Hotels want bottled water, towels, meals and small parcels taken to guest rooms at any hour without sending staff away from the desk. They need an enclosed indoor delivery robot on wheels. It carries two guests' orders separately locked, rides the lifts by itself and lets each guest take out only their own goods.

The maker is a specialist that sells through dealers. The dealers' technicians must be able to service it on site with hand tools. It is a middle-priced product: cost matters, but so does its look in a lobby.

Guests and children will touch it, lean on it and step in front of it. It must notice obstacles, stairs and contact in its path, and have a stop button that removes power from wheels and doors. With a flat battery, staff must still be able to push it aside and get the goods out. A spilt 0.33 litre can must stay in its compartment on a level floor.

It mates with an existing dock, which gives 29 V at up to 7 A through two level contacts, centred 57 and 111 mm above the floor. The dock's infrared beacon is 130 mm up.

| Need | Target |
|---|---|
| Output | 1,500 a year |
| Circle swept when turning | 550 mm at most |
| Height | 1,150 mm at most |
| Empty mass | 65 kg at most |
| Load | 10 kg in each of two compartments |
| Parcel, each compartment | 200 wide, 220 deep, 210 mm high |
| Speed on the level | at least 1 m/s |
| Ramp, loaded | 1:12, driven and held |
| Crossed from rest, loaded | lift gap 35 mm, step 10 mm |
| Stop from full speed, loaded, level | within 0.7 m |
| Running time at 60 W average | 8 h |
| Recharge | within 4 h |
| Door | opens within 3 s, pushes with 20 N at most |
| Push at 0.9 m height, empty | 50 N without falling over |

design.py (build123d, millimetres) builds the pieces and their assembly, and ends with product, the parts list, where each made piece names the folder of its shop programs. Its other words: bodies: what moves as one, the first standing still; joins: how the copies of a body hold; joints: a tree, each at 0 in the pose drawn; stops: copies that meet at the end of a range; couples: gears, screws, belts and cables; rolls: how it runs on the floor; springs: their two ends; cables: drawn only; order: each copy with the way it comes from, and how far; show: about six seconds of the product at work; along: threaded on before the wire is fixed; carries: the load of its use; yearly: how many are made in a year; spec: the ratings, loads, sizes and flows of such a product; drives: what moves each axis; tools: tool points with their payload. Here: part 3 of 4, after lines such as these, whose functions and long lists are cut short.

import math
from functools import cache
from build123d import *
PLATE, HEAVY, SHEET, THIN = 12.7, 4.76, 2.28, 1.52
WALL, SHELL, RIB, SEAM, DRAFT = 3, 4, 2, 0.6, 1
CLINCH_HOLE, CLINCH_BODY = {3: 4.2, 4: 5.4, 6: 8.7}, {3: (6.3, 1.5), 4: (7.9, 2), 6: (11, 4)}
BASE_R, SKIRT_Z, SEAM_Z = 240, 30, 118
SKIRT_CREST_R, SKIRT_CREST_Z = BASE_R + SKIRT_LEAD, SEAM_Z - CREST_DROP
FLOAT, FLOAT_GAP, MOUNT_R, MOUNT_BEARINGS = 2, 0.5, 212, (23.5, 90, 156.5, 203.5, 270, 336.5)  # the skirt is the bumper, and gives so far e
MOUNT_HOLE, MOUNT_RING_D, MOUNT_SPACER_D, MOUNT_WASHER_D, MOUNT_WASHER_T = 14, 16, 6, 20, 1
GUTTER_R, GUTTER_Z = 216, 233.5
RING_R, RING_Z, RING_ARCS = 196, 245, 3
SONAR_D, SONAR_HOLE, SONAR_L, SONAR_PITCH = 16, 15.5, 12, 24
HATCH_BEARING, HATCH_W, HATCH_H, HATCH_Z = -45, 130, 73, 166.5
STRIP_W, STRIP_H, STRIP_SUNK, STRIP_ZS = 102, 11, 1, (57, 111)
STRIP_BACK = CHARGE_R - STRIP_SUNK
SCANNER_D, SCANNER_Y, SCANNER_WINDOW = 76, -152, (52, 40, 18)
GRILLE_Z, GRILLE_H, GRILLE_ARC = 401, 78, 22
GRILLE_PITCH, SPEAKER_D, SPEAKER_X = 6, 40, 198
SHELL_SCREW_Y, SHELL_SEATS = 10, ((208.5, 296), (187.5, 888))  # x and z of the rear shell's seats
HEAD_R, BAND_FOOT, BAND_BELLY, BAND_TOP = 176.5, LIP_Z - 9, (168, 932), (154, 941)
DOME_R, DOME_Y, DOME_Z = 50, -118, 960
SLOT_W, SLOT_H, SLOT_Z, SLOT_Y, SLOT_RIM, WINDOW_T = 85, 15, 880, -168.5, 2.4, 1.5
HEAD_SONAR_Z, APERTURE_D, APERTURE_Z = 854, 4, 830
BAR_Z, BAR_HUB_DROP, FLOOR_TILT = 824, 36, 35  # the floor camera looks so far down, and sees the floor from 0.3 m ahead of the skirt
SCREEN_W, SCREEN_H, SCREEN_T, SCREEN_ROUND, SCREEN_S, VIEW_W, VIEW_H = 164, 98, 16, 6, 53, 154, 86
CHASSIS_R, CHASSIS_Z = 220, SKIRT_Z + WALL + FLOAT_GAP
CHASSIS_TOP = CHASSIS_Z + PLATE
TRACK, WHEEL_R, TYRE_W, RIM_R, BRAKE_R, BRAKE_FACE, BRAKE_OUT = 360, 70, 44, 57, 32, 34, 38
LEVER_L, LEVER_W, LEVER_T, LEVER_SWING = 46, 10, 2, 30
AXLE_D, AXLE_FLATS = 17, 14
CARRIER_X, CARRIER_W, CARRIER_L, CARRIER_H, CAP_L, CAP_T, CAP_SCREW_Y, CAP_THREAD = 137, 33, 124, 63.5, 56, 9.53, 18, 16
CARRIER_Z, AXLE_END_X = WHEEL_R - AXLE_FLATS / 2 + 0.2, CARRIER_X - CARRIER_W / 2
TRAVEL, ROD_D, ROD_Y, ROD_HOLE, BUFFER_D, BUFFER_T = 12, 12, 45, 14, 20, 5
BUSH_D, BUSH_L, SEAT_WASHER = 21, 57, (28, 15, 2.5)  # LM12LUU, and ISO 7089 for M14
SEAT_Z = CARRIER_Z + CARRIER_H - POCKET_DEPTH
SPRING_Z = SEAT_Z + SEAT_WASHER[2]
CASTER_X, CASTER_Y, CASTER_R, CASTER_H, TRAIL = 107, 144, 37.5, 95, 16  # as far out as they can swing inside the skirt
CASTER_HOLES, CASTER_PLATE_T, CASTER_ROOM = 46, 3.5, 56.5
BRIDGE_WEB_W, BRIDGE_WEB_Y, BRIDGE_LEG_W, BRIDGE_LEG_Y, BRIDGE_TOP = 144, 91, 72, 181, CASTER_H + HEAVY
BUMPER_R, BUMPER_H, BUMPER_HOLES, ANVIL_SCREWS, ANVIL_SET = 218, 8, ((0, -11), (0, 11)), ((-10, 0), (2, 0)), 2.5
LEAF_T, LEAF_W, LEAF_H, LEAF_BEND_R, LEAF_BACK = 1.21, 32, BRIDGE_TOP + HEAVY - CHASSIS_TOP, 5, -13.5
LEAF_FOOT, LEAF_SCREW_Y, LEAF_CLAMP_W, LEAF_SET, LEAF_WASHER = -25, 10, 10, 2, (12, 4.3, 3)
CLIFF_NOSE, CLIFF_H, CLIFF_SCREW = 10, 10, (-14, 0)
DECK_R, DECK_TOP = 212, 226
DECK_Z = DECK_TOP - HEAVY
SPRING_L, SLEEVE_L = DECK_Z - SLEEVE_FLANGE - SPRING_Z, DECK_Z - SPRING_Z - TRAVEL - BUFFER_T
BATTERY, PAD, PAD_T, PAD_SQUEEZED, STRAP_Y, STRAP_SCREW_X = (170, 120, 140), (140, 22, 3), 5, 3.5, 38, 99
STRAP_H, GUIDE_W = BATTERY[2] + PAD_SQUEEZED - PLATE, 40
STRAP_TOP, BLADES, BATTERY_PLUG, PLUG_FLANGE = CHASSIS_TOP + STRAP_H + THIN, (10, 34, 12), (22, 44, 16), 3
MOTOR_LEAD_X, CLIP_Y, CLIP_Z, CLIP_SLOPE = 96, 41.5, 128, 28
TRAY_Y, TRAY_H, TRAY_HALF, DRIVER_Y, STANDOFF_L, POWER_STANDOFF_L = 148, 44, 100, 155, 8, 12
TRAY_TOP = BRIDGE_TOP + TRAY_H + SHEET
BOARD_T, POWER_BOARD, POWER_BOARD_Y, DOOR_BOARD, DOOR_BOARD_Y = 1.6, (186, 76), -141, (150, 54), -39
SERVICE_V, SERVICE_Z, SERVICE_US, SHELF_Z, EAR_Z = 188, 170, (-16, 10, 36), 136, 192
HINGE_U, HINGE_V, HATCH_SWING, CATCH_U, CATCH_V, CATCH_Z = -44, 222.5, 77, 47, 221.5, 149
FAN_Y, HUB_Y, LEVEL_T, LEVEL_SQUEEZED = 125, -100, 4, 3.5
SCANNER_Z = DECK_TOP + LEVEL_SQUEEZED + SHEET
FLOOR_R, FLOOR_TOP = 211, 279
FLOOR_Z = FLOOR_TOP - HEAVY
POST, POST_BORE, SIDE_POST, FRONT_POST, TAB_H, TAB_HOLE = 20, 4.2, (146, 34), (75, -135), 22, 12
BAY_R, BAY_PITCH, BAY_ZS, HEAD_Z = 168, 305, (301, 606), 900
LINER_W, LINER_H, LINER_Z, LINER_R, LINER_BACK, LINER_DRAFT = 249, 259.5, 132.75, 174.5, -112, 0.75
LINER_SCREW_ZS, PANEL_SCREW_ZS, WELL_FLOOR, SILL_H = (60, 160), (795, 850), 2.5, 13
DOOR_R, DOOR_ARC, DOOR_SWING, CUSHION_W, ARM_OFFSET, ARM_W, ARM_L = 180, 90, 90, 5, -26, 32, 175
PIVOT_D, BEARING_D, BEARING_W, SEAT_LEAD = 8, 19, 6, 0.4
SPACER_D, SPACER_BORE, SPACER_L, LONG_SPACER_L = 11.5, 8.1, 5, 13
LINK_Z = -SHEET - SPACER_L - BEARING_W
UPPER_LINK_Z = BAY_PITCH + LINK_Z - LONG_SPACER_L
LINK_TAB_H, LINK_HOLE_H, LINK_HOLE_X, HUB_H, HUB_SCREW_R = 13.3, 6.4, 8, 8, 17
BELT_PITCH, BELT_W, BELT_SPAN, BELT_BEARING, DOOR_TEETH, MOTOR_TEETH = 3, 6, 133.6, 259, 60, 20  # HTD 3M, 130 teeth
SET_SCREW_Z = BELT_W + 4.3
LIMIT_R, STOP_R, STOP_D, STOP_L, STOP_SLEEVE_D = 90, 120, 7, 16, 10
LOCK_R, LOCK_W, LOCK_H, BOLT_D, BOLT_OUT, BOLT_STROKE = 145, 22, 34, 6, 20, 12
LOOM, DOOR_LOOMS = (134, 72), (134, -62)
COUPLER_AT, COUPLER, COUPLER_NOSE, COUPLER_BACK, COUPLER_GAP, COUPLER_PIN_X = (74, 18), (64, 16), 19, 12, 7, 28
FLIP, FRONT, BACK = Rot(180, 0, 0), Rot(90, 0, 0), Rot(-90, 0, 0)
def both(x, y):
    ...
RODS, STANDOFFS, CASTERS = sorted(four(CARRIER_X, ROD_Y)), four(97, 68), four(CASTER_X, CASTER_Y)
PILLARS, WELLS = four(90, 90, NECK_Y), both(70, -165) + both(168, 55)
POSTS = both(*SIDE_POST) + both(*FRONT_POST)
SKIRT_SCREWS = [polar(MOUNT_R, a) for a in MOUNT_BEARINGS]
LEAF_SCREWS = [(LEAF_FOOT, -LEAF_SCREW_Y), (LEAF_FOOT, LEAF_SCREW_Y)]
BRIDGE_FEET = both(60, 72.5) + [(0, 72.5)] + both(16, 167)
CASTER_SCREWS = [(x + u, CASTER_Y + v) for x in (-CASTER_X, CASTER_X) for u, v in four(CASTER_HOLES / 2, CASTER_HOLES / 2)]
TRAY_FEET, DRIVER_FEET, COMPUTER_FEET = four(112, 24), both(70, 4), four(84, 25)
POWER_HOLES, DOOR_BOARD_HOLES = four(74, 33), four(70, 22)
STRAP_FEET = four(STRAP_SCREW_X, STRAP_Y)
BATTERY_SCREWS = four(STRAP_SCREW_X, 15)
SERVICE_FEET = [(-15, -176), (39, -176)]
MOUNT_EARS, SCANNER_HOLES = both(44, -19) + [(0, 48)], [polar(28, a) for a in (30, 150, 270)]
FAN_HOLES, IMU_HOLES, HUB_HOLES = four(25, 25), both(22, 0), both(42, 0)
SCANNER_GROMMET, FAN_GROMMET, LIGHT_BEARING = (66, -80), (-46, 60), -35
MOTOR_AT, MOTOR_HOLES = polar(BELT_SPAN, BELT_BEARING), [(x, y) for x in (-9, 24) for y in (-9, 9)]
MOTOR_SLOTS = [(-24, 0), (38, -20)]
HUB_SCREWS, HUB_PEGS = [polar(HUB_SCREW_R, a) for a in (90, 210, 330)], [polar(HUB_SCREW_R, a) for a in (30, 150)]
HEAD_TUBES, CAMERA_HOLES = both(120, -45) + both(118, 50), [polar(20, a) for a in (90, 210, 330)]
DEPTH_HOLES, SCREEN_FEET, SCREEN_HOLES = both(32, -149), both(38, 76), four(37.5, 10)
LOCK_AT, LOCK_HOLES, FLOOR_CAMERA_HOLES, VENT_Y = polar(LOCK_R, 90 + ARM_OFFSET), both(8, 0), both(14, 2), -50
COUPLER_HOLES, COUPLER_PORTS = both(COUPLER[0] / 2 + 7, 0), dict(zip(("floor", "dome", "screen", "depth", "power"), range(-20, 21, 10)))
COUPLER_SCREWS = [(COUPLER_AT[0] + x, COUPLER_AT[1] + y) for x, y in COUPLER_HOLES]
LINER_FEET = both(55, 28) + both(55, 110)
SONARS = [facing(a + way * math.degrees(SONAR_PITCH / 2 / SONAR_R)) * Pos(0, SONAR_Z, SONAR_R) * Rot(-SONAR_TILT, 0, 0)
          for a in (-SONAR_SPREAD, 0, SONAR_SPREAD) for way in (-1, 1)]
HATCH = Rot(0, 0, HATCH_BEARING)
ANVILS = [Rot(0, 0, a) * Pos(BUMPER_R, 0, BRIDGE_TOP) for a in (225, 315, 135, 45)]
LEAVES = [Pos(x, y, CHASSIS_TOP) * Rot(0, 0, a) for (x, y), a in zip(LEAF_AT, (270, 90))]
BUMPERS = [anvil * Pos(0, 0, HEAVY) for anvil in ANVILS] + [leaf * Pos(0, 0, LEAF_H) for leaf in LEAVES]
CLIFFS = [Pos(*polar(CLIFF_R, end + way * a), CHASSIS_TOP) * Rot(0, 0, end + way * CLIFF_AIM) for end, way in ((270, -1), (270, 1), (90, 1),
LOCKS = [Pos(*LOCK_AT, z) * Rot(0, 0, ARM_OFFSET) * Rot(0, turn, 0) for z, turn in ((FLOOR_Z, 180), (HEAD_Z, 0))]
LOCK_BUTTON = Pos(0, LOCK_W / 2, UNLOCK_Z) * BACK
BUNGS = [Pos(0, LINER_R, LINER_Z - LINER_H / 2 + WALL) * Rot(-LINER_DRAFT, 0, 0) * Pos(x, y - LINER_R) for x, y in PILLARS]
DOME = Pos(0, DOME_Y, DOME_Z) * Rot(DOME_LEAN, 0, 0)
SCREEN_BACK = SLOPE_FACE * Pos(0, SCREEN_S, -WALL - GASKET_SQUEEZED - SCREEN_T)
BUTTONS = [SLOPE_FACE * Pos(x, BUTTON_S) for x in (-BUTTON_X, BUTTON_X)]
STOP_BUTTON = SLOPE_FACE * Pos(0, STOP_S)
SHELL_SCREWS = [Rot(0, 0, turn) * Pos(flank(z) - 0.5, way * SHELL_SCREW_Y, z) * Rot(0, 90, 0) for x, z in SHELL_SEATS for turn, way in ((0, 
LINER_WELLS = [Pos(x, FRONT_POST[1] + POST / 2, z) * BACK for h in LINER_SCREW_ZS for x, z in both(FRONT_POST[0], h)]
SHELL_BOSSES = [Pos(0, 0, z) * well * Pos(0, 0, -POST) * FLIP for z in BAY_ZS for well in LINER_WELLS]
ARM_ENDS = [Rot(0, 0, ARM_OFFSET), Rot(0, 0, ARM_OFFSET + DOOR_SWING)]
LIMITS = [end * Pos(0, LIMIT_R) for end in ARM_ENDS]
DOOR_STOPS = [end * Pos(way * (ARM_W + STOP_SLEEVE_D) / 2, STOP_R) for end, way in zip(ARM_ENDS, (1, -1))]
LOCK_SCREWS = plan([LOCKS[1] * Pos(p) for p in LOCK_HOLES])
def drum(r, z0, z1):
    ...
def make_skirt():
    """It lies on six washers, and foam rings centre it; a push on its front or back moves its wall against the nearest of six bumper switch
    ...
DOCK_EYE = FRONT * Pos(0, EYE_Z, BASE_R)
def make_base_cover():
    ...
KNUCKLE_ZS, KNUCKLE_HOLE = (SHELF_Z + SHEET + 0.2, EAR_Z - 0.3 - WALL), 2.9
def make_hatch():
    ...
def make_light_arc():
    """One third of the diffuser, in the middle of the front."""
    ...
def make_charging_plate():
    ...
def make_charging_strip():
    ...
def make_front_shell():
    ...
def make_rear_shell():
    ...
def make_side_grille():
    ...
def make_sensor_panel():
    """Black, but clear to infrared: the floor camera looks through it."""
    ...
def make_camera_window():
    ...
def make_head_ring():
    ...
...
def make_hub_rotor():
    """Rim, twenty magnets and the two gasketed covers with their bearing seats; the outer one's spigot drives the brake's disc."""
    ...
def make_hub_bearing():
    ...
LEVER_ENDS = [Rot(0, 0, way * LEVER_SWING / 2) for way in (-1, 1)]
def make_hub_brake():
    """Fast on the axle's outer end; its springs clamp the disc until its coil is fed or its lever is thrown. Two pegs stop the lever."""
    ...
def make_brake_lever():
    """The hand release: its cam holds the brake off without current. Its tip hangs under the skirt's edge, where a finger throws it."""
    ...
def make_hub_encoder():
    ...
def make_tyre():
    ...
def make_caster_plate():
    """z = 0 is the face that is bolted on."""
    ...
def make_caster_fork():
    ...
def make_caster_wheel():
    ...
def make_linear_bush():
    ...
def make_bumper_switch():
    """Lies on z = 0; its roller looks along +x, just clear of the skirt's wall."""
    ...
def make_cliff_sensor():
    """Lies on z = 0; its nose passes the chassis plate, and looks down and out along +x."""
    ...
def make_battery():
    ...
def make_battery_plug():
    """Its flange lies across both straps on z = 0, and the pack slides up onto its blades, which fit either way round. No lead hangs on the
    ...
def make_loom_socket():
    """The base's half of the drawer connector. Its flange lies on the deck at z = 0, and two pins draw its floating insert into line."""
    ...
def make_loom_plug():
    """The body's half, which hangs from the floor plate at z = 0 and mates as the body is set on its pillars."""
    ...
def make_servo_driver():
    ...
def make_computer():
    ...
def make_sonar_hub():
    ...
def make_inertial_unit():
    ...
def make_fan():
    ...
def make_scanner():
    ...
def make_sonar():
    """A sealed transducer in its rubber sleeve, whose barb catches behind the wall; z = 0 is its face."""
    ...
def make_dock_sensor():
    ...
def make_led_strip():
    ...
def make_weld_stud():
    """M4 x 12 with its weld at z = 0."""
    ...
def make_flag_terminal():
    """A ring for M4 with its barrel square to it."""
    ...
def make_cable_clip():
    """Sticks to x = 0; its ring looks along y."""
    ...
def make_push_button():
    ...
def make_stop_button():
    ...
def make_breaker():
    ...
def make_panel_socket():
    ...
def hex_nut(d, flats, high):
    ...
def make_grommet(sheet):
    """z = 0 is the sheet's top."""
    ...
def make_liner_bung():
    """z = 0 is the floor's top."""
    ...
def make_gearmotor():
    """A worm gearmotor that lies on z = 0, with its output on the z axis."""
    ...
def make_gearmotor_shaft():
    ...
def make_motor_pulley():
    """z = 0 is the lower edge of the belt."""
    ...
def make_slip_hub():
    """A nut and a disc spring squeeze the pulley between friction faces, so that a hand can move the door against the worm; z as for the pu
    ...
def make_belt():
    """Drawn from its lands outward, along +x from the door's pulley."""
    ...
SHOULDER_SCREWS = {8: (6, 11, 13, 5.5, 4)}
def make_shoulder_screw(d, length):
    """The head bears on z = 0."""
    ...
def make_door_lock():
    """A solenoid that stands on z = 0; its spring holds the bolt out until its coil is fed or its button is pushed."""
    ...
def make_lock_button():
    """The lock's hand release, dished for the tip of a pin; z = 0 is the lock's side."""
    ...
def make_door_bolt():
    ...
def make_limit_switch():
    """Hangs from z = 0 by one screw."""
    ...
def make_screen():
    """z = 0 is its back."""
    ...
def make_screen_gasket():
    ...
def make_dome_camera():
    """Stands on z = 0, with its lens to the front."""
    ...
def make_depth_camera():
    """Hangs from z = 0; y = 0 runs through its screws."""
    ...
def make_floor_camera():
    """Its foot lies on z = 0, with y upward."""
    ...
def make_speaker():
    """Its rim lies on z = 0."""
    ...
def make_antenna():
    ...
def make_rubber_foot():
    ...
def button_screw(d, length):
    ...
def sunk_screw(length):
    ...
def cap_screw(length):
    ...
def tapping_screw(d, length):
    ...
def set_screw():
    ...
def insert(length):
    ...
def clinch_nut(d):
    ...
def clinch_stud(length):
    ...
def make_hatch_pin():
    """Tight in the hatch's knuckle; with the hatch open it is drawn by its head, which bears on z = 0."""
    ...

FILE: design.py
# ---- Where the repeated groups stand

def spots(points, z, turn=Location()):
    return [Pos(x, y, z) * turn for x, y in points]


def copies(piece, places):
    return [place * piece for place in places]


def within(frames, places):
    return [frame * place for frame in frames for place in places]


SIDES = ENDS = [Rot(0, 0, 180), Location()]
CARRIERS = spots(both(CARRIER_X, 0), 0)
WHEELS = within(SIDES, [Pos(TRACK / 2, 0, WHEEL_R) * Rot(0, 90, 0) * Rot(0, 0, 90)])
CAP_Z = WHEEL_R - AXLE_FLATS / 2 - CAP_T
BAYS = [Pos(0, 0, z) for z in BAY_ZS]
ARMS = within(BAYS, ARM_ENDS[:1])
LOWER_LINK, UPPER_LINK = Pos(0, 0, LINK_Z), Pos(0, 0, UPPER_LINK_Z) * Rot(0, 180, 0)
LINKS = within(ARMS, [LOWER_LINK, UPPER_LINK])
MOTORS = within(BAYS, [Pos(MOTOR_AT)])
MOTOR_FACES = within(MOTORS, [Pos(0, 0, SHEET)])
UNDER_DECKS = within(BAYS, [Pos(0, 0, -SHEET)])
STUDS = [Pos(0, WALL - SKIRT_CREST_R + 0.02, z) * BACK for z in STRIP_ZS]
BELT_Z = LINK_Z + 1
SERVICE = within([HATCH], [Pos(u, -SERVICE_V - SHEET, SERVICE_Z) * FRONT for u in SERVICE_US])
GRILLES = [Rot(0, 0, 180 + GRILLE_ARC / 2), Rot(0, 0, -GRILLE_ARC / 2)]
POWER_Z, DOOR_BOARD_Z = CASTER_H + POWER_STANDOFF_L, HEAD_Z - SHEET + STANDOFF_L
STRAPS = within(ENDS, [Pos(0, STRAP_Y, CHASSIS_TOP)])
SENSOR_BAR = Pos(0, FRONT_POST[1] - POST / 2, BAR_Z) * FRONT
HUBS = [Pos(0, HUB_Y, DECK_Z) * FLIP, SENSOR_BAR * Pos(0, -BAR_HUB_DROP) * Rot(0, 180, 0)]
ANTENNAS = [(-110, 2), (110, 2), (-92, 108)]

if __name__ == "__main__":
    assembly = Compound(children=[
        Pos(0, 0, CHASSIS_Z) * make_chassis_plate(),  # Chassis plate-1
        *copies(make_caster_bridge(), within(ENDS, [Pos(0, 0, CHASSIS_TOP)])),  # Caster bridge
        *copies(button_screw(5, 20), within(ENDS, spots(BRIDGE_FEET, CHASSIS_Z, FLIP))),  # Bridge screw
        *copies(make_caster_plate(), spots(CASTERS, CASTER_H)),  # Caster plate
        *copies(make_caster_fork(), spots(CASTERS, CASTER_H)),  # Caster fork
        *copies(make_caster_wheel(), spots(CASTERS, CASTER_R, Pos(0, TRAIL) * Rot(0, 90, 0))),  # Caster wheel
        *copies(button_screw(5, 8), within(ENDS, spots(CASTER_SCREWS, CASTER_H - CASTER_PLATE_T, FLIP))),  # Caster screw
        *copies(make_bumper_anvil(), ANVILS),  # Bumper anvil
        *copies(tube(9, 4.3, 0.8), within(ANVILS, spots(ANVIL_SCREWS, -HEAVY, FLIP))),  # Anvil washer
        *copies(button_screw(4, 10), within(ANVILS, spots(ANVIL_SCREWS, -HEAVY - 0.8, FLIP))),  # Anvil screw
        *copies(make_bumper_leaf(), LEAVES),  # Bumper leaf
        *copies(make_leaf_clamp(), within(LEAVES, [Pos(0, 0, LEAF_T)])),  # Leaf clamp
        *copies(tube(*LEAF_WASHER), within(LEAVES, spots(LEAF_SCREWS, -PLATE, FLIP))),  # Leaf washer
        *copies(button_screw(4, 25), within(LEAVES, spots(LEAF_SCREWS, -PLATE - LEAF_WASHER[2], FLIP))),  # Leaf screw
        *copies(make_bumper_switch(), BUMPERS),  # Bumper switch
        *copies(button_screw(3, 12), within(BUMPERS, spots(BUMPER_HOLES, BUMPER_H))),  # Bumper screw
        *copies(hex_nut(3, 5.5, 2.4), within(LEAVES, spots(BUMPER_HOLES, LEAF_H - LEAF_T, FLIP))),  # Bumper nut
        *copies(make_cliff_sensor(), CLIFFS),  # Cliff sensor
        *copies(button_screw(4, 20), within(CLIFFS, spots([CLIFF_SCREW], CLIFF_H))),  # Sensor screw
        *copies(make_wheel_carrier(), within(CARRIERS, [Pos(0, 0, CARRIER_Z)])),  # Wheel carrier
        *copies(make_linear_bush(), spots(RODS, SEAT_Z - BUSH_L)),  # Linear bush
        *copies(tube(*SEAT_WASHER), spots(RODS, SEAT_Z)),  # Seat washer
        *copies(make_hub_stator(), WHEELS),  # Hub motor stator
        *copies(make_hub_rotor(), WHEELS),  # Hub motor rotor
        *copies(make_hub_bearing(), within(WHEELS, [Pos(0, 0, -18), Pos(0, 0, 11)])),  # Hub motor bearing
        *copies(make_hub_encoder(), within(WHEELS, [Pos(0, 0, -2) * FLIP])),  # Hub motor encoder
        *copies(make_hub_brake(), WHEELS),  # Hub motor brake
        *copies(make_brake_lever(), within(WHEELS, [Pos(0, 0, BRAKE_FACE + 0.05) * LEVER_ENDS[0]])),  # Brake lever
        *copies(make_tyre(), WHEELS),  # Tyre
        *copies(make_axle_cap(), within(CARRIERS, [Pos(0, 0, CAP_Z)])),  # Axle cap
        *copies(button_screw(6, 20), within(CARRIERS, spots([(0, -CAP_SCREW_Y), (0, CAP_SCREW_Y)], CAP_Z, FLIP))),  # Cap screw
        *copies(make_guide_rod(), spots(RODS, CHASSIS_TOP)),  # Guide rod
        *copies(tube(BUFFER_D, ROD_D - 0.5, BUFFER_T), spots(RODS, CHASSIS_TOP)),  # Lower buffer
        *copies(tube(BUFFER_D, ROD_D - 0.5, BUFFER_T), spots(RODS, DECK_Z - SLEEVE_L, FLIP)),  # Upper buffer
        *copies(make_wheel_spring(), spots(RODS, SPRING_Z)),  # Wheel spring
        *copies(make_spring_guide(), spots(RODS, DECK_Z, FLIP)),  # Spring guide
        *copies(make_deck_standoff(), spots(STANDOFFS, CHASSIS_TOP)),  # Deck standoff
        *copies(button_screw(6, 25), spots(RODS + STANDOFFS, CHASSIS_Z, FLIP)),  # Chassis screw
        Pos(0, 0, CHASSIS_Z - SHEET) * make_battery_tray(),  # Battery tray-1
        *copies(button_screw(5, 8), spots(BATTERY_SCREWS, CHASSIS_Z - SHEET, FLIP)),  # Battery screw
        Pos(0, 0, CHASSIS_Z) * make_battery(),  # Battery-1
        *copies(make_battery_pad(), spots([(0, -STRAP_Y), (0, STRAP_Y)], CHASSIS_TOP + STRAP_H - PAD_T)),  # Battery pad
        *copies(make_battery_strap(), STRAPS),  # Battery strap
        *copies(clinch_stud(10), within(STRAPS, [Pos(0, 0, STRAP_H)])),  # Strap stud
        Pos(0, 0, STRAP_TOP) * make_battery_plug(),  # Battery plug-1
        *copies(hex_nut(4, 7, 3.2), within(STRAPS, [Pos(0, 0, STRAP_H + THIN + PLUG_FLANGE)])),  # Plug nut
        *copies(button_screw(5, 8), spots(STRAP_FEET, CHASSIS_TOP + THIN)),  # Strap screw
        *copies(make_cable_clip(), [Pos(way * (BATTERY[0] / 2 + 0.5 + THIN), CLIP_Y, CLIP_Z) * Rot(-CLIP_SLOPE, 0, 90 - 90 * way) for way in (-1, 1)]),  # Cable clip
        Pos(0, DRIVER_Y, BRIDGE_TOP) * make_servo_driver(),  # Servo driver-1
        *copies(button_screw(4, 6), within([Pos(0, DRIVER_Y)], spots(DRIVER_FEET, BRIDGE_TOP + 2))),  # Driver screw
        Pos(0, TRAY_Y, BRIDGE_TOP) * make_electronics_tray(),  # Electronics tray-1
        *copies(button_screw(4, 6), within([Pos(0, TRAY_Y)], spots(TRAY_FEET, BRIDGE_TOP + SHEET))),  # Tray screw
        Pos(0, TRAY_Y, TRAY_TOP) * make_computer(),  # Computer-1
        *copies(button_screw(4, 8), within([Pos(0, TRAY_Y)], spots(COMPUTER_FEET, TRAY_TOP + 2))),  # Computer screw
        *copies(clinch_nut(4), within([Pos(0, TRAY_Y)], spots(COMPUTER_FEET, TRAY_TOP - SHEET, FLIP))),  # Computer nut
        Pos(0, POWER_BOARD_Y, POWER_Z) * make_power_board(),  # Power board-1
        Pos(0, DOOR_BOARD_Y, DOOR_BOARD_Z) * make_door_board(),  # Door board-1
        *copies(tube(CLINCH_HOLE[3], 3, POWER_STANDOFF_L), within([Pos(0, POWER_BOARD_Y)], spots(POWER_HOLES, CASTER_H))),  # Bridge standoff
        *copies(tube(CLINCH_HOLE[3], 3, STANDOFF_L), within([Pos(0, DOOR_BOARD_Y)], spots(DOOR_BOARD_HOLES, DOOR_BOARD_Z - STANDOFF_L))),  # Board standoff
        *copies(button_screw(3, 6), within([Pos(0, POWER_BOARD_Y)], spots(POWER_HOLES, POWER_Z + BOARD_T)) + within([Pos(0, DOOR_BOARD_Y)], spots(DOOR_BOARD_HOLES, DOOR_BOARD_Z + BOARD_T))),  # Board screw
        Location() * make_charging_plate(),  # Charging plate-1
        *copies(make_charging_strip(), [Pos(0, 0, z) for z in STRIP_ZS]),  # Charging strip
        *copies(make_weld_stud(), [Pos(0, -STRIP_BACK, z) * FRONT for z in STRIP_ZS]),  # Strip stud
        *copies(hex_nut(4, 7, 3.2), STUDS + within(STUDS, [Pos(0, 0, 4)])),  # Strip nut
        *copies(make_flag_terminal(), within(STUDS, [Pos(0, 0, 3.2)])),  # Strip terminal
        Pos(0, 0, DECK_Z) * make_base_deck(),  # Base deck-1
        *copies(button_screw(6, 16), spots(RODS + STANDOFFS, DECK_TOP)),  # Deck screw
        *copies(make_grommet(HEAVY), spots([SCANNER_GROMMET, FAN_GROMMET], DECK_TOP) + spots([LOOM], FLOOR_TOP)),  # Base grommet
        Pos(*COUPLER_AT, DECK_TOP) * make_loom_socket(),  # Loom socket-1
        Pos(*COUPLER_AT, FLOOR_Z) * make_loom_plug(),  # Loom plug-1
        *copies(button_screw(3, 10), spots(COUPLER_SCREWS, DECK_TOP + PLUG_FLANGE) + spots(COUPLER_SCREWS, FLOOR_TOP)),  # Connector screw
        HATCH * make_service_bracket(),  # Service bracket-1
        *copies(button_screw(4, 10), within([HATCH], spots(SERVICE_FEET, DECK_TOP))),  # Service screw
        *copies(clinch_nut(4), within([HATCH], spots(SERVICE_FEET, DECK_Z - SHEET, FLIP))),  # Service nut
        SERVICE[0] * make_breaker(),  # Breaker-1
        SERVICE[1] * make_panel_socket(),  # Charging socket-1
        SERVICE[2] * make_panel_socket(),  # Service port-1
        *copies(hex_nut(16, 19, 3), within(SERVICE, [Pos(0, 0, -SHEET - 3)]) + within(BUTTONS, [Pos(0, 0, -WALL - 3)])),  # Panel nut
        *copies(make_sonar_hub(), HUBS),  # Sonar hub
        Pos(0, 0, DECK_TOP) * make_inertial_unit(),  # Inertial unit-1
        *copies(button_screw(3, 6), within(HUBS, spots(HUB_HOLES, 2)) + spots(IMU_HOLES, DECK_TOP + 2)),  # Module screw
        Pos(0, FAN_Y, DECK_TOP) * make_fan(),  # Fan-1
        *copies(button_screw(4, 20), within([Pos(0, FAN_Y)], spots(FAN_HOLES, DECK_TOP + 15))),  # Fan screw
        *copies(tube(12, 4.3, LEVEL_T), within([Pos(0, SCANNER_Y)], spots(MOUNT_EARS, DECK_TOP))),  # Levelling washer
        Pos(0, SCANNER_Y, DECK_TOP + LEVEL_SQUEEZED) * make_scanner_mount(),  # Scanner mount-1
        *copies(button_screw(4, 10), within([Pos(0, SCANNER_Y)], spots(MOUNT_EARS, SCANNER_Z))),  # Levelling screw
        Pos(0, SCANNER_Y, SCANNER_Z) * make_scanner(),  # Laser scanner-1
        *copies(button_screw(3, 6), within([Pos(0, SCANNER_Y)], spots(SCANNER_HOLES, SCANNER_Z - SHEET, FLIP))),  # Scanner screw
        *copies(make_neck_pillar(), spots(PILLARS, DECK_TOP)),  # Neck pillar
        *copies(button_screw(6, 16), spots(PILLARS, DECK_Z, FLIP) + spots(PILLARS, FLOOR_TOP)),  # Pillar screw
        Location() * make_base_cover(),  # Base cover-1
        *copies(button_screw(4, 8), spots(WELLS, DECK_TOP + WALL)),  # Cover screw
        *copies(make_sonar(), SONARS),  # Base sonar
        DOCK_EYE * Pos(0, 0, -0.5) * make_dock_sensor(),  # Dock sensor-1
        Pos(0, 0, GUTTER_Z) * make_led_strip(),  # LED strip-1
        *copies(make_light_arc(), [Rot(0, 0, k * 360 / RING_ARCS) for k in range(RING_ARCS)]),  # Light arc
        HATCH * make_hatch(),  # Hatch-1
        HATCH * Pos(CATCH_U, -CATCH_V, CATCH_Z) * FRONT * drum(3, 0, 3),  # Hatch magnet-1
        *copies(make_hatch_pin(), within([HATCH * Pos(HINGE_U, -HINGE_V)], [Pos(0, 0, KNUCKLE_ZS[0] + WALL), Pos(0, 0, KNUCKLE_ZS[1]) * FLIP])),  # Hatch pin
        Location() * make_skirt(),  # Skirt-1
        *copies(tube(MOUNT_RING_D, MOUNT_SPACER_D, WALL), spots(SKIRT_SCREWS, SKIRT_Z)),  # Skirt ring
        *copies(tube(MOUNT_SPACER_D, 4.2, WALL + FLOAT_GAP), spots(SKIRT_SCREWS, SKIRT_Z)),  # Skirt spacer
        *copies(tube(MOUNT_WASHER_D, 4.3, MOUNT_WASHER_T), spots(SKIRT_SCREWS, SKIRT_Z, FLIP)),  # Skirt washer
        *copies(button_screw(4, 10), spots(SKIRT_SCREWS, SKIRT_Z - MOUNT_WASHER_T, FLIP)),  # Skirt screw
        Pos(0, 0, FLOOR_Z) * make_floor_plate(),  # Floor plate-1
        *copies(make_side_post(), spots(POSTS[:2], FLOOR_TOP, Rot(0, 0, 90))),  # Side post
        *copies(make_front_post(), spots(POSTS[2:], FLOOR_TOP)),  # Front post
        *copies(button_screw(5, 16), spots(POSTS, FLOOR_Z, FLIP)),  # Foot screw
        *copies(make_bay_deck(), BAYS),  # Bay deck
        Pos(0, 0, HEAD_Z) * make_head_deck(),  # Head deck-1
        *copies(button_screw(5, 16), [face * Pos(-SHEET, 0, z) * Rot(0, -90, 0) for z in POST_SCREW_ZS for face in POST_FACES]),  # Post screw
        *copies(make_grommet(SHEET), [place for z in (*BAY_ZS, HEAD_Z) for place in spots([LOOM, *both(*DOOR_LOOMS)], z)]),  # Deck grommet
        *copies(clinch_nut(6), [*BAYS, Pos(0, 0, HEAD_Z)]),  # Pivot nut
        *copies(clinch_nut(4), [face * Pos(-SHEET, 0, SHELL_SEATS[1][1]) * Rot(0, -90, 0) for face in SEAM_FACES[1]]),  # Ear nut
        BAYS[0] * LOWER_LINK * Pos(0, 0, -2 * SPACER_L) * FLIP * make_shoulder_screw(PIVOT_D, 16),  # Lower pivot-1
        BAYS[0] * Pos(0, 0, UPPER_LINK_Z - BEARING_W) * FLIP * make_shoulder_screw(PIVOT_D, 25),  # Middle pivot-1
        BAYS[1] * Pos(0, 0, UPPER_LINK_Z - BEARING_W) * FLIP * make_shoulder_screw(PIVOT_D, 20),  # Upper pivot-1
        *copies(make_pivot_spacer(), within(BAYS, [Pos(0, 0, -SHEET - SPACER_L)]) + [BAYS[0] * LOWER_LINK * Pos(0, 0, -k * SPACER_L) for k in (1, 2)]),  # Pivot spacer
        *copies(make_long_spacer(), within(BAYS, [Pos(0, 0, UPPER_LINK_Z)])),  # Long spacer
        *copies(tube(11.5, PIVOT_D, BEARING_W), LINKS),  # Bearing inner ring
        *copies(tube(BEARING_D, 11.6, BEARING_W), LINKS),  # Bearing outer ring
        *copies(make_door_link(), LINKS),  # Door link
        *copies(clinch_nut(4), within(LINKS, [Pos(x, ARM_L - SHEET, z) * FRONT for x, z in both(LINK_HOLE_X, LINK_HOLE_H)])),  # Link nut
        *copies(make_door_pulley(), LINKS[0::2]),  # Door pulley
        *copies(make_door_hub(), LINKS[1::2]),  # Door hub
        *copies(tapping_screw(2.9, 9.5), within(LINKS, spots(HUB_SCREWS, -SHEET, FLIP))),  # Link screw
        *copies(make_door(), ARMS),  # Door
        *copies(sunk_screw(10), within(ARMS, DOOR_SCREWS)),  # Door screw

        *copies(make_door_cushion(), within(ARMS, [Rot(0, 0, DOOR_START) * Pos(DOOR_R - WALL / 2, -CUSHION_W / 2, DOOR_Z0)])),  # Door cushion
        *copies(make_motor_plate(), MOTORS),  # Motor plate
        *copies(button_screw(4, 8), within(MOTOR_FACES, spots(MOTOR_SLOTS, 0))),  # Tension screw
        *copies(clinch_nut(4), within(MOTORS, spots(MOTOR_SLOTS, -SHEET, FLIP))),  # Tension nut
        *copies(make_gearmotor(), MOTOR_FACES),  # Door gearmotor
        *copies(make_gearmotor_shaft(), MOTOR_FACES),  # Door gearmotor shaft
        *copies(button_screw(3, 6), within(MOTORS, spots(MOTOR_HOLES, 0, FLIP))),  # Motor screw
        *copies(make_motor_pulley(), within(MOTORS, [Pos(0, 0, BELT_Z)])),  # Motor pulley
        *copies(make_slip_hub(), within(MOTORS, [Pos(0, 0, BELT_Z)])),  # Slip hub
        *copies(set_screw(), within(MOTORS, [Pos(7.5, 0, BELT_Z + SET_SCREW_Z) * Rot(0, 90, 0)])),  # Pulley screw
        *copies(make_belt(), within(BAYS, [Pos(0, 0, BELT_Z) * Rot(0, 0, BELT_BEARING)])),  # Door belt
        *copies(make_limit_switch(), within(UNDER_DECKS, LIMITS)),  # Limit switch
        *copies(button_screw(3, 12), within(within(UNDER_DECKS, LIMITS), [Pos(0, 0, -8) * FLIP])),  # Switch screw
        *copies(clinch_nut(3), within(BAYS, LIMITS)),  # Switch nut
        *copies(tube(STOP_D, 4, STOP_L), within(within(UNDER_DECKS, DOOR_STOPS), [FLIP])),  # Door stop
        *copies(tube(STOP_SLEEVE_D, STOP_D - 0.5, 9), within(within(UNDER_DECKS, DOOR_STOPS), [Pos(0, 0, -STOP_L)])),  # Stop sleeve
        *copies(button_screw(4, 8), within(BAYS, DOOR_STOPS)),  # Stop screw
        *copies(make_door_lock(), LOCKS),  # Door lock
        *copies(make_door_bolt(), LOCKS),  # Door bolt
        *copies(make_lock_button(), within(LOCKS, [LOCK_BUTTON])),  # Lock button
        *copies(button_screw(3, 10), spots(LOCK_SCREWS, FLOOR_TOP)),  # Lower lock screw
        *copies(button_screw(3, 8), spots(LOCK_SCREWS, HEAD_Z - SHEET, FLIP)),  # Upper lock screw
        *copies(make_bay_liner(), BAYS),  # Bay liner
        *copies(make_bay_sill(), BAYS),  # Bay sill
        *copies(make_liner_bung(), within(BAYS, BUNGS)),  # Liner bung
        *copies(make_rubber_foot(), within(BAYS, spots(LINER_FEET, 0, FLIP))),  # Liner foot
        *copies(button_screw(4, 30), within(within(BAYS, LINER_WELLS), [Pos(0, 0, WELL_FLOOR)])),  # Liner screw
        SENSOR_BAR * make_sensor_bar(),  # Sensor bar-1
        *copies(button_screw(5, 16), within([SENSOR_BAR], spots(both(FRONT_POST[0], 0), SHEET))),  # Bar screw
        SENSOR_BAR * Pos(0, 0, SHEET) * make_floor_camera(),  # Floor camera-1
        *copies(button_screw(3, 6), within([SENSOR_BAR], spots(FLOOR_CAMERA_HOLES, 0, FLIP))),  # Floor camera screw
        Location() * make_sensor_panel(),  # Sensor panel-1
        Pos(0, SLOT_Y, SLOT_Z) * FRONT * make_camera_window(),  # Camera window-1
        *copies(make_sonar(), [Pos(x, 1.5 - HEAD_R, z) * FRONT for x, z in both(SONAR_PITCH / 2, HEAD_SONAR_Z)]),  # Head sonar
        *copies(insert(6), [Pos(x, FRONT_POST[1] - POST / 2, z) * BACK for h in PANEL_SCREW_ZS for x, z in both(FRONT_POST[0], h)]),  # Panel insert
        *copies(button_screw(4, 25), [Pos(x, FRONT_POST[1] + POST / 2, z) * BACK for h in PANEL_SCREW_ZS for x, z in both(FRONT_POST[0], h)]),  # Panel screw
        Pos(0, DEPTH_HOLES[0][1], HEAD_Z - SHEET) * make_depth_camera(),  # Depth camera-1
        Pos(0, DOME_Y, HEAD_Z) * make_dome_camera(),  # Dome camera-1
        *copies(button_screw(3, 6), spots(DEPTH_HOLES, HEAD_Z) + within([Pos(0, DOME_Y)], spots(CAMERA_HOLES, HEAD_Z - SHEET, FLIP))),  # Camera screw
        *copies(make_antenna(), spots(ANTENNAS, HEAD_Z)),  # Antenna
        Pos(0, 0, HEAD_Z) * make_screen_bracket(),  # Screen bracket-1
        *copies(button_screw(4, 8), spots(SCREEN_FEET, HEAD_Z - SHEET, FLIP)),  # Screen foot screw
        *copies(clinch_nut(4), spots(SCREEN_FEET, HEAD_Z + SHEET)),  # Screen foot nut
        SCREEN_BACK * make_screen(),  # Touch screen-1
        *copies(button_screw(3, 6), within([SCREEN_BACK], spots(SCREEN_HOLES, -SHEET, FLIP))),  # Screen screw
        SCREEN_BACK * Pos(0, 0, SCREEN_T) * make_screen_gasket(),  # Screen gasket-1
        Location() * make_head_ring(),  # Head ring-1
        DOME * make_dome(),  # Dome-1
        Location() * make_top_cover(),  # Top cover-1
        *copies(clinch_nut(4), spots(HEAD_TUBES, HEAD_Z - SHEET, FLIP)),  # Head nut
        *copies(cap_screw(50), spots(HEAD_TUBES[:2], BAND_TOP[1]) + spots(HEAD_TUBES[2:], BAND_TOP[1] + WELL_FLOOR)),  # Head screw
        STOP_BUTTON * make_stop_button(),  # Stop button-1
        STOP_BUTTON * Pos(0, 0, -WALL - 4) * hex_nut(22, 25, 4),  # Stop button nut-1
        BUTTONS[0] * make_push_button(),  # Power button-1
        BUTTONS[1] * make_push_button(),  # Release button-1
        Location() * make_front_shell(),  # Front shell-1
        *copies(insert(6), within(SHELL_BOSSES, [FLIP])),  # Shell insert
        *copies(make_side_grille(), GRILLES),  # Side grille
        *copies(make_speaker(), within(GRILLES, [Pos(SPEAKER_X, 0, GRILLE_Z) * Rot(0, -90, 0)])),  # Speaker
        Location() * make_rear_shell(),  # Rear shell-1
        *copies(sunk_screw(10), SHELL_SCREWS),  # Shell screw
    ])


# ---- The product

def each(name, first, last=None):
    """The copies of a piece from first to last; with one number, so many from the first."""
    return [f"{name}-{k}" for k in (range(1, first + 1) if last is None else range(first, last + 1))]


def share(name, count, k):
    """The copies of the k-th of several like groups, each of which has count of them."""
    return each(name, count * (k - 1) + 1, count * k)


def made(name, material, finish, **more):
    return {name: {"folder": name.lower().replace(" ", "_"), "material": material, "finish": finish, **more}}


def bought(name, what, finish=None, material=None, grams=None, threads=None):
    given = {"bought": what, "finish": finish, "material": material, "grams": grams, "threads": threads}
    return {name: {key: value for key, value in given.items() if value is not None}}


def thread(d, pitch, start, end, male=False):
    return {"male": male, "d": d, "pitch": pitch, "from": list(start), "to": list(end)}


def m3_holes(points, depth):
    return [thread(3, 0.5, (x, y, 0), (x, y, depth)) for x, y in points]


def way_of(place, axis=(0, 0, 1)):
    return [round(v, 5) for v in (place * Pos(axis)).position - place.position]


def put(names, way=(0, 0, 1), travel=40):
    return {"put": [names] if isinstance(names, str) else names, "from": list(way), "travel": travel}


def first(name):
    return {"put": [name]}


def group(name, *steps):
    return {"group": name, "steps": list(steps)}


def sprung_in(names):
    """Grommets are squeezed and let go in their holes"""
    return {"put": names, "in_place": "threaded"}


STEEL, WHITE, BLACK, COATED = "mild steel S235", "white plastic", "black plastic", "dark grey paint"
BLUE = "#23308f paint"
HUB_MOTOR = "5.5 inch servo hub motor 24 V 150 W, 5 N m, with tyre, Hall sensors, 1024-line encoder and spring-applied brake 4 N m with a latching hand release"
CASTER, GEARMOTOR = "swivel plate caster, 75 mm polyurethane wheel, 50 kg", "self-locking worm gear motor 24 V 6 W, 23 rpm, 0.45 N m, with Hall encoder"
SONAR, LOCK = "ultrasonic sensor 40 kHz 5 V, 16 mm, in a rubber sleeve", "solenoid bolt 24 V 8 W, stroke 12, locked by its spring, with a release button"
SLIP_PULLEY = "timing pulley HTD 3M, 20 teeth, on a slip hub set to 0.9 N m, bore 6"
DRAWER = "floating drawer connector with 8 contacts of 5 A, one Ethernet and three USB inserts"
PANEL_THREAD = [thread(16, 1, (0, 0, 0), (0, 0, -11), True)]
# Screws in metal threads, the pivots, their nuts and the set screws get medium thread locker, which is not listed as a join
FASTENERS = {
    "ISO7380 M3x6": ["Board screw", "Module screw", "Scanner screw", "Motor screw", "Camera screw", "Floor camera screw", "Screen screw"], "ISO7380 M3x8": ["Upper lock screw"],
    "ISO7380 M3x10": ["Lower lock screw", "Connector screw"], "ISO7380 M3x12": ["Switch screw", "Bumper screw"], "ISO7380 M4x6": ["Driver screw", "Tray screw"],
    "ISO7380 M4x8": ["Computer screw", "Screen foot screw", "Cover screw", "Tension screw", "Stop screw"], "ISO7380 M4x10": ["Service screw", "Levelling screw", "Skirt screw", "Anvil screw"],
    "ISO7380 M4x20": ["Fan screw", "Sensor screw"], "ISO7380 M4x25": ["Panel screw", "Leaf screw"], "ISO7380 M4x30": ["Liner screw"], "ISO4762 M4x50": ["Head screw"],
    "ISO7380 M5x8": ["Caster screw", "Strap screw", "Battery screw"], "ISO7380 M5x20": ["Bridge screw"], "ISO7380 M5x16": ["Foot screw", "Post screw", "Bar screw"],
    "ISO7380 M6x16": ["Deck screw", "Pillar screw"], "ISO7380 M6x20": ["Cap screw"], "ISO7380 M6x25": ["Chassis screw"],
    "ISO10642 M4x10": ["Door screw", "Shell screw"], "ISO4026 M3x5": ["Pulley screw"], "ISO4032 M4": ["Strip nut", "Plug nut"], "STUD M4x10": ["Strap stud"],
    "ISO4032 M3": ["Bumper nut"], "ISO7089 M4": ["Anvil washer"], "ISO7089 M14": ["Seat washer"],
    "TAPPING 2.9x9.5": ["Link screw"], "INSERT M4x6": ["Shell insert", "Panel insert"],
    "CLINCH M3": ["Switch nut"], "CLINCH M4": ["Computer nut", "Service nut", "Ear nut", "Head nut", "Link nut", "Tension nut", "Screen foot nut"], "CLINCH M6": ["Pivot nut"],
    "STANDOFF M3x8": ["Board standoff"], "STANDOFF M3x12": ["Bridge standoff"], "MAGNET 6x3": ["Hatch magnet"], "FOOT 12x5": ["Liner foot"],
    "BEARING 698": ["Bearing inner ring", "Bearing outer ring"]}


def shoulder_screw(name, d, length):
    size, threaded = SHOULDER_SCREWS[d][:2]
    return bought(name, f"shoulder screw ISO 7379 {d} x {length}", "blackened steel", "steel", round(d * d * (20 + length) / 160),
                  [thread(size, {6: 1, 8: 1.25}[size], (0, 0, -length), (0, 0, -length - threaded), True)])


pieces = {
    **made("Skirt", "ABS V0", WHITE), **made("Base cover", "ABS V0", WHITE), **made("Hatch", "ABS V0", WHITE),
    **made("Light arc", "PC", "#5fe9f0 plastic"), **made("Charging plate", "ABS V0", WHITE), **made("Charging strip", "brass C260", "nickel"),
    **made("Front shell", "ABS", BLUE), **made("Rear shell", "ABS", BLUE), **made("Side grille", "ABS", WHITE),
    **made("Sensor panel", "PC", BLACK), **made("Camera window", "acrylic", "#2c2c32 plastic"), **made("Head ring", "PC-ABS", BLACK),
    **made("Top cover", "ABS", WHITE), **made("Dome", "PC", "clear"), **made("Screen gasket", "foam", "black foam"),
    **made("Chassis plate", STEEL, COATED), **made("Caster bridge", STEEL, COATED), **made("Base deck", STEEL, COATED),
    **made("Wheel carrier", "aluminium 6061-T6", "aluminium"), **made("Axle cap", STEEL, "zinc steel"), **made("Bumper anvil", STEEL, "zinc steel"),
    **made("Bumper leaf", "stainless spring steel 301", "steel"), **made("Leaf clamp", STEEL, "zinc steel"),
    **made("Guide rod", "hardened shaft steel", "steel"), **made("Spring guide", "acetal (POM)", BLACK), **made("Wheel spring", "spring steel", "blackened steel"),
    **made("Deck standoff", "aluminium 6061-T6", "aluminium"), **made("Neck pillar", "aluminium 6061-T6", "aluminium"),
    **made("Battery tray", STEEL, "zinc steel"), **made("Battery strap", STEEL, "zinc steel"), **made("Battery pad", "foam", "black foam"),
    **made("Electronics tray", "aluminium 5052-H32", "aluminium"), **made("Scanner mount", "aluminium 5052-H32", "aluminium"),
    **made("Sensor bar", STEEL, "zinc steel"), **made("Service bracket", STEEL, "zinc steel"), **made("Screen bracket", STEEL, "zinc steel"),
    **made("Power board", "FR4", "green plastic"), **made("Door board", "FR4", "green plastic"),
    **made("Floor plate", STEEL, COATED), **made("Bay deck", STEEL, "zinc steel"), **made("Head deck", STEEL, "zinc steel"),
    **made("Side post", "aluminium 6063-T6", "aluminium"), **made("Front post", "aluminium 6063-T6", "aluminium"),
    **made("Bay liner", "ABS", "light grey plastic"), **made("Bay sill", "ABS", "light grey plastic"),
    **made("Door", "ABS", WHITE), **made("Door cushion", "foam", "black foam"), **made("Door link", STEEL, "zinc steel"),
    **made("Motor plate", STEEL, "zinc steel"), **made("Door pulley", "acetal (POM)", BLACK), **made("Door hub", "acetal (POM)", BLACK),
    **made("Pivot spacer", "aluminium 6061-T6", "aluminium"), **made("Long spacer", "aluminium 6061-T6", "aluminium"),
    **bought("Hub motor stator", HUB_MOTOR, "copper", "steel", 1280), **bought("Hub motor rotor", HUB_MOTOR, "black paint", "aluminium", 1130), **bought("Hub motor brake", HUB_MOTOR, "steel", "steel", 300),
    **bought("Brake lever", HUB_MOTOR, "zinc steel", "steel", 11),
    **bought("Hub motor bearing", HUB_MOTOR, "steel", "steel", 18), **bought("Hub motor encoder", HUB_MOTOR, "green plastic", "FR4", 10), **bought("Tyre", HUB_MOTOR, "black rubber", "rubber", 260),
    **bought("Caster plate", CASTER, "zinc steel", "steel", 140), **bought("Caster fork", CASTER, "zinc steel", "steel", 160), **bought("Caster wheel", CASTER, "grey plastic", "polyurethane", 120),
    **bought("Linear bush", "linear ball bush LM12LUU, 12 x 21 x 57", "steel", "steel", 80),
    **bought("Skirt ring", "foam ring 6 x 16 x 3, soft, 25 kPa at a quarter's squeeze", "black foam", "foam", 0.1), **bought("Skirt spacer", "spacer 4.2 x 6 x 3.5", "nickel", "brass", 0.4),
    **bought("Skirt washer", "washer 4.3 x 20 x 1", "zinc steel", "steel", 2.4), **bought("Leaf washer", "thick washer 4.3 x 12 x 3, 200 HV", "zinc steel", "steel", 2.3),
    **bought("Bumper switch", "roller micro switch 24 V 1 A, NC, 0.5 to trip and 2 over", BLACK, "PBT", 8),
    **bought("Cliff sensor", "infrared cliff sensor 5 V 0.1 W, slanted beam, open collector that conducts while it sees the floor", BLACK, "ABS", 5),
    **bought("Lower buffer", "rubber washer 12 x 20 x 5", "black rubber", "rubber NBR", 1), **bought("Upper buffer", "rubber washer 12 x 20 x 5", "black rubber", "rubber NBR", 1),
    **bought("Levelling washer", "rubber washer 4 x 12 x 4", "black rubber", "rubber NBR", 0.5),
    **bought("Cable clip", "self-adhesive clip for cable 6", BLACK, "PA6", 0.6), **bought("Hatch pin", "headed pin 3 x 8, knurled for 3 under its head", "steel", "stainless steel", 0.6),
    **bought("Strip terminal", "flag ring terminal M4, 1.5 mm2", "nickel", "copper", 1),
    **bought("Battery", "lithium iron phosphate battery pack 24 V 20 Ah with protection board, thermistor, gauge on RS-485 and one blade socket for load and charge", "blue plastic", "ABS", 5000),
    **bought("Battery plug", "floating blade connector for a slide-in pack, 40 A, with signal contacts", BLACK, "PA6", 35),
    **bought("Loom socket", DRAWER, BLACK, "PBT", 50), **bought("Loom plug", DRAWER, BLACK, "PBT", 60, m3_holes(COUPLER_HOLES, -7)),
    **bought("Servo driver", "two-channel hub servo driver 24 V, 15 A a channel, CAN, with logic supply, enable input and brake terminals", "black paint", "aluminium", 430),
    **bought("Computer", "fanless navigation computer 24 V 20 W", "grey paint", "aluminium", 950),
    **bought("Sonar hub", "six-channel ultrasonic controller 5 V 1 W, RS-485", BLACK, "ABS", 45), **bought("Inertial unit", "inertial measurement unit 5 V 0.3 W, USB", "red paint", "aluminium", 30),
    **bought("Fan", "fan 60 x 15, 12 V 1.5 W", BLACK, "PBT", 35),
    **bought("Laser scanner", "laser scanner 5 V 2.5 W, 0.1 to 20 m", BLACK, "PC", 190, m3_holes(SCANNER_HOLES, 6)),
    **bought("Base sonar", SONAR, "#30384a plastic", "rubber", 5), **bought("Head sonar", SONAR, "#6a6a70 plastic", "rubber", 5),
    **bought("Dock sensor", "infrared docking receiver 5 V", BLACK, "epoxy", 1), **bought("LED strip", "side-bending RGB LED strip 12 V 6 W, self-adhesive", "#5fe9f0 plastic", "silicone", 40),
    **bought("Strip stud", "brass weld stud M4 x 12", "nickel", "brass", 1.3, [thread(4, 0.7, (0, 0, -1), (0, 0, -12), True)]),
    **bought("Breaker", "push-button circuit breaker switch 32 V 30 A, 16 mm", "red plastic", "PA6", 25, PANEL_THREAD),
    **bought("Charging socket", "GX16 charging socket 30 V 7 A", "nickel", "brass", 15, PANEL_THREAD), **bought("Service port", "USB panel socket, 16 mm", BLACK, "PA6", 10, PANEL_THREAD),
    **bought("Power button", "push button switch 24 V 2 A, 16 mm", "stainless steel", "stainless steel", 15, PANEL_THREAD),
    **bought("Release button", "push button switch 24 V 2 A, 16 mm", "stainless steel", "stainless steel", 15, PANEL_THREAD),
    **bought("Stop button", "emergency stop switch 24 V 3 A, 22 mm, two NC contacts, twist release", "red plastic", "PA6", 35, [thread(22, 1, (0, 0, 0), (0, 0, -11), True)]),
    **bought("Panel nut", "panel nut M16 x 1", "nickel", "brass", 3, [thread(16, 1, (0, 0, 0), (0, 0, 3))]),
    **bought("Stop button nut", "panel nut M22 x 1", BLACK, "PA6", 1, [thread(22, 1, (0, 0, 0), (0, 0, 4))]),
    **bought("Base grommet", "rubber grommet for hole 22, sheet 4.8", "black rubber", "rubber", 2), **bought("Deck grommet", "rubber grommet for hole 22, sheet 2.3", "black rubber", "rubber", 2),
    **bought("Liner bung", "rubber blanking plug for hole 10, sheet 3", "grey rubber", "rubber EPDM", 0.8),
    **shoulder_screw("Lower pivot", PIVOT_D, 16), **shoulder_screw("Middle pivot", PIVOT_D, 25), **shoulder_screw("Upper pivot", PIVOT_D, 20),
    **bought("Door lock", LOCK, "zinc steel", "steel", 70, m3_holes(LOCK_HOLES, 7)), **bought("Door bolt", LOCK, "steel", "steel", 13), **bought("Lock button", LOCK, "steel", "steel", 3),
    **bought("Door gearmotor", GEARMOTOR, "zinc steel", "zinc", 170, m3_holes(MOTOR_HOLES, 6)), **bought("Door gearmotor shaft", GEARMOTOR, "steel", "steel", 9),
    **bought("Motor pulley", SLIP_PULLEY, "aluminium", "aluminium", 5), **bought("Slip hub", SLIP_PULLEY, "steel", "steel", 16, [thread(3, 0.5, (3, 0, SET_SCREW_Z), (7.5, 0, SET_SCREW_Z))]),
    **bought("Door belt", "timing belt HTD 390-3M-6", "black rubber", "rubber", 6),
    **bought("Limit switch", "inductive limit switch 24 V, NPN open collector, flat, 5 mm range", "orange plastic", "PBT", 8),
    **bought("Door stop", "round spacer 7 x 16, tapped M4", "zinc steel", "steel", 3.3, [thread(4, 0.7, (0, 0, 0), (0, 0, STOP_L))]),
    **bought("Stop sleeve", "rubber sleeve 6.5 x 10 x 9", "black rubber", "rubber NBR", 0.5),
    **bought("Touch screen", "7 inch touch screen computer 12 V 8 W with audio amplifier and radios", "#14161c plastic", "glass", 380, m3_holes(SCREEN_HOLES, 6)),
    **bought("Dome camera", "ball camera 5 V 2 W, USB", BLACK, "ABS", 160, m3_holes(CAMERA_HOLES, 6)),
    **bought("Depth camera", "stereo depth camera 5 V 2 W, USB", BLACK, "aluminium", 75, m3_holes([(x, 0) for x, y in DEPTH_HOLES], -6)),
    **bought("Floor camera", "time-of-flight depth camera 5 V 1.5 W, USB, 60 degree field, on a slanted foot", BLACK, "ABS", 20, m3_holes(FLOOR_CAMERA_HOLES, 6)),
    **bought("Speaker", "speaker 40 mm, 4 ohm 3 W", BLACK, "steel", 25), **bought("Antenna", "self-adhesive puck antenna", BLACK, "ABS", 12),
    **{name: {"bought": size} for size, names in FASTENERS.items() for name in names}}

bodies, joints, couples, drives, stops, springs, joins = {"frame": []}, [], [], [], [], [], []
X, Y, Z, DOWNWARD = [1, 0, 0], [0, 1, 0], [0, 0, 1], (0, 0, -1)

# The four rigid casters hold the body level, and each drive wheel is sprung on its own, so that a sill or dip under one takes no load off the other.
# Each tyre bears 150 N whichever way it pulls: together 180 N of grip at a friction of 0.6, and the brakes' 114 N down to 0.4.
# 1.2 m/s is allowed only forward, over floor that the floor camera has seen, and 0.7 m/s down a ramp. Elsewhere the limit is 0.3 m/s, from which the cliff sensors stop it short of an edge
for k, (side, way) in enumerate((("left", -1), ("right", 1)), 1):
    carrier, wheel, release = (f"{side} {name}" for name in ("carrier", "wheel", "brake release"))
    bodies[carrier] = [f"{name}-{k}" for name in ("Wheel carrier", "Axle cap", "Hub motor stator", "Hub motor encoder", "Hub motor brake")] + [
        copy for name in ("Linear bush", "Seat washer", "Cap screw") for copy in share(name, 2, k)]
    bodies[wheel] = [f"Hub motor rotor-{k}", f"Tyre-{k}", *share("Hub motor bearing", 2, k)]
    bodies[release] = [f"Brake lever-{k}"]
    joints += [{"name": f"{side} suspension", "type": "slide", "on": "frame", "moves": carrier, "at": [way * CARRIER_X, 0, SEAT_Z - BUSH_L / 2], "axis": Z, "range": [-TRAVEL, TRAVEL]},
               {"name": wheel, "type": "hinge", "on": carrier, "moves": wheel, "at": [way * TRACK / 2, 0, WHEEL_R], "axis": X},
               {"name": release, "type": "hinge", "on": carrier, "moves": release, "at": [way * (TRACK / 2 + BRAKE_FACE), 0, WHEEL_R], "axis": [way, 0, 0], "range": [0, LEVER_SWING],
                "holds_by": [f"Brake lever-{k}", f"Hub motor brake-{k}"]}]
    drives += [{"joint": wheel, "by": [f"Hub motor stator-{k}", f"Hub motor rotor-{k}"], "rated": 5, "peak": 9, "speed": 984, "brake": True}]
    stops += [{"joint": f"{side} suspension", "at": -TRAVEL, "between": [f"Wheel carrier-{k}", f"Lower buffer-{2 * k}"]},
              {"joint": f"{side} suspension", "at": TRAVEL, "between": [f"Seat washer-{2 * k}", f"Upper buffer-{2 * k}"]},
              *[{"joint": release, "at": at, "between": [f"Brake lever-{k}", f"Hub motor brake-{k}"]} for at in (0, LEVER_SWING)]]
    for n in (2 * k - 1, 2 * k):
        springs += [{"copy": f"Wheel spring-{n}", "from": ["frame", [*RODS[n - 1], SPRING_Z + SPRING_L]], "to": [carrier, [*RODS[n - 1], SPRING_Z]]}]
        joins += [[f"{buffer}-{n}", f"Guide rod-{n}", "press"] for buffer in ("Lower buffer", "Upper buffer")]

for k, (x, y) in enumerate(CASTERS, 1):
    bodies[f"fork {k}"], bodies[f"caster {k}"] = [f"Caster fork-{k}"], [f"Caster wheel-{k}"]
    joints += [{"name": f"swivel {k}", "type": "hinge", "on": "frame", "moves": f"fork {k}", "at": [x, y, CASTER_H - 10], "axis": Z},
               {"name": f"caster {k}", "type": "hinge", "on": f"fork {k}", "moves": f"caster {k}", "at": [x, y + TRAIL, CASTER_R], "axis": X}]

for k, (door, bolt, z, lock) in enumerate(zip(("lower door", "upper door"), ("lower bolt", "upper bolt"), BAY_ZS, LOCKS), 1):
    bodies[bolt] = [f"Door bolt-{k}"]
    bodies[door] = [f"{name}-{k}" for name in ("Door", "Door cushion", "Door pulley", "Door hub")] + [
        *share("Door link", 2, k), *share("Bearing outer ring", 2, k), *share("Link screw", 6, k), *share("Link nut", 4, k), *share("Door screw", 4, k)]
    bodies[f"{door} motor"] = [f"{name}-{k}" for name in ("Door gearmotor shaft", "Motor pulley", "Slip hub", "Pulley screw")]
    joints += [{"name": bolt, "type": "slide", "on": "frame", "moves": bolt, "at": list(lock.position), "axis": way_of(lock), "range": [0, BOLT_STROKE], "holds_by": [f"Door bolt-{k}", f"Door lock-{k}"]},
               {"name": door, "type": "hinge", "on": "frame", "moves": door, "at": [0, 0, z + LINER_Z], "axis": Z, "range": [0, DOOR_SWING], "after": {bolt: BOLT_STROKE}},
               {"name": f"{door} motor", "type": "hinge", "on": "frame", "moves": f"{door} motor", "at": [*MOTOR_AT, z], "axis": Z}]
    couples += [{"follows": f"{door} motor", "drive": door, "between": [f"Motor pulley-{k}", f"Door pulley-{k}"], "belt": f"Door belt-{k}"}]
    drives += [{"joint": door, "by": [f"Door gearmotor-{k}", f"Door gearmotor shaft-{k}"], "rated": 1.2, "peak": 2, "speed": 45},
               {"joint": bolt, "by": [f"Door lock-{k}", f"Door bolt-{k}"], "rated": 3, "peak": 5, "speed": 100}]
    stops += [{"joint": bolt, "at": at, "between": [f"Door bolt-{k}", f"Door lock-{k}"]} for at in (0, BOLT_STROKE)]
    stops += [{"joint": door, "at": at, "between": [f"Door link-{2 * k - 1}", stop]} for at, stop in zip((0, DOOR_SWING), share("Stop sleeve", 2, k))]
    joins += [[f"Door cushion-{k}", f"Door-{k}", "glue"], [f"Bay sill-{k}", f"Bay liner-{k}", "glue"], *[[foot, f"Bay deck-{k}", "glue"] for foot in share("Liner foot", 4, k)],
              *[[nut, f"Bay deck-{k}", "press"] for nut in share("Switch nut", 2, k) + share("Tension nut", 2, k)], *[[bung, f"Bay liner-{k}", "press"] for bung in share("Liner bung", 4, k)]]

bodies["hatch"] = ["Hatch-1", "Hatch magnet-1", *each("Hatch pin", 2)]
# The magnet holds the hatch shut on the steel bracket; open, it swings free
joints += [{"name": "hatch", "type": "hinge", "on": "frame", "moves": "hatch", "at": list((HATCH * Pos(HINGE_U, -HINGE_V, HATCH_Z)).position), "axis": list(DOWNWARD),
            "range": [0, HATCH_SWING], "holds_by": "hand"}]
stops += [{"joint": "hatch", "at": at, "between": [copy, "Service bracket-1"]} for at, copy in ((0, "Hatch magnet-1"), (HATCH_SWING, "Hatch-1"))]

DECKS = ["Bay deck-1", "Bay deck-2", "Head deck-1"]
joins += [
    *[[nut, piece, "press"] for name, count, piece in (("Hatch pin", 2, "Hatch-1"), ("Computer nut", 4, "Electronics tray-1"), ("Service nut", 2, "Service bracket-1"),
                                                       ("Ear nut", 2, "Head deck-1"), ("Head nut", 4, "Head deck-1"), ("Screen foot nut", 2, "Screen bracket-1"),
                                                       ("Bridge standoff", 4, "Caster bridge-1"), ("Board standoff", 4, "Head deck-1")) for nut in each(name, count)],
    *[[nut, f"Door link-{n}", "press"] for n in (1, 2, 3, 4) for nut in share("Link nut", 2, n)], *[[f"Stop sleeve-{n}", f"Door stop-{n}", "press"] for n in (1, 2, 3, 4)],
    ["Hatch magnet-1", "Hatch-1", "glue"], ["Dock sensor-1", "Base cover-1", "glue"], ["LED strip-1", "Base cover-1", "glue"],
    ["Camera window-1", "Sensor panel-1", "glue"], ["Dome-1", "Head ring-1", "glue"], ["Screen gasket-1", "Touch screen-1", "glue"],
    *[[arc, "Base cover-1", "glue"] for arc in each("Light arc", RING_ARCS)], *[[sonar, "Base cover-1", "press"] for sonar in each("Base sonar", 6)],
    *[[sonar, "Sensor panel-1", "press"] for sonar in each("Head sonar", 2)], *[[nut, "Sensor panel-1", "press"] for nut in each("Panel insert", 4)],
    ["Charging plate-1", "Skirt-1", "glue"], *[[nut, "Front shell-1", "press"] for nut in each("Shell insert", 8)],
    *[[nut, deck, "press"] for nut, deck in zip(each("Pivot nut", 3), DECKS)], *[[antenna, "Head deck-1", "glue"] for antenna in each("Antenna", 3)],
    *[join for k in (1, 2) for join in ([f"Strip stud-{k}", f"Charging strip-{k}", "weld"], [f"Side grille-{k}", "Front shell-1", "glue"],
                                        [f"Speaker-{k}", f"Side grille-{k}", "glue"], [f"Battery pad-{k}", f"Battery strap-{k}", "glue"],
                                        [f"Cable clip-{k}", "Battery strap-2", "glue"], [f"Strap stud-{k}", f"Battery strap-{k}", "press"])]]


def wheel_steps(k):
    motor = [f"{name}-{k}" for name in ("Hub motor stator", "Hub motor rotor", "Hub motor encoder", "Hub motor brake", "Brake lever", "Tyre")] + share("Hub motor bearing", 2, k)
    return group(f"wheel {k}", first(f"Wheel carrier-{k}"), put(share("Linear bush", 2, k), Z, 70), put(share("Seat washer", 2, k)),
                 put(motor, DOWNWARD, 140), put(f"Axle cap-{k}", DOWNWARD), put(share("Cap screw", 2, k), DOWNWARD))


def bridge_steps(k):
    casters = [put([f"Caster {part}-{n}" for part in ("plate", "fork", "wheel")], DOWNWARD, 90) for n in (2 * k - 1, 2 * k)]
    front = [put(each("Bridge standoff", 4), DOWNWARD)] if k == 1 else []
    return group(f"bridge {k}", first(f"Caster bridge-{k}"), *front, put(share("Bumper anvil", 2, k)), put(share("Anvil washer", 4, k), DOWNWARD), put(share("Anvil screw", 4, k), DOWNWARD),
                 *casters, put(share("Caster screw", 8, k), DOWNWARD, 90), put(share("Bumper switch", 2, k)), put(share("Bumper screw", 4, k)))


def link_steps(n):
    hub, way = (f"Door pulley-{(n + 1) // 2}", DOWNWARD) if n % 2 else (f"Door hub-{n // 2}", Z)
    return group(f"link {n}", first(f"Door link-{n}"), put(share("Link nut", 2, n), way_of(ARM_ENDS[0], FORWARD), 10),
                 put([f"Bearing inner ring-{n}", f"Bearing outer ring-{n}"], [-v for v in way]), put(hub, [-v for v in way]), put(share("Link screw", 3, n), way))
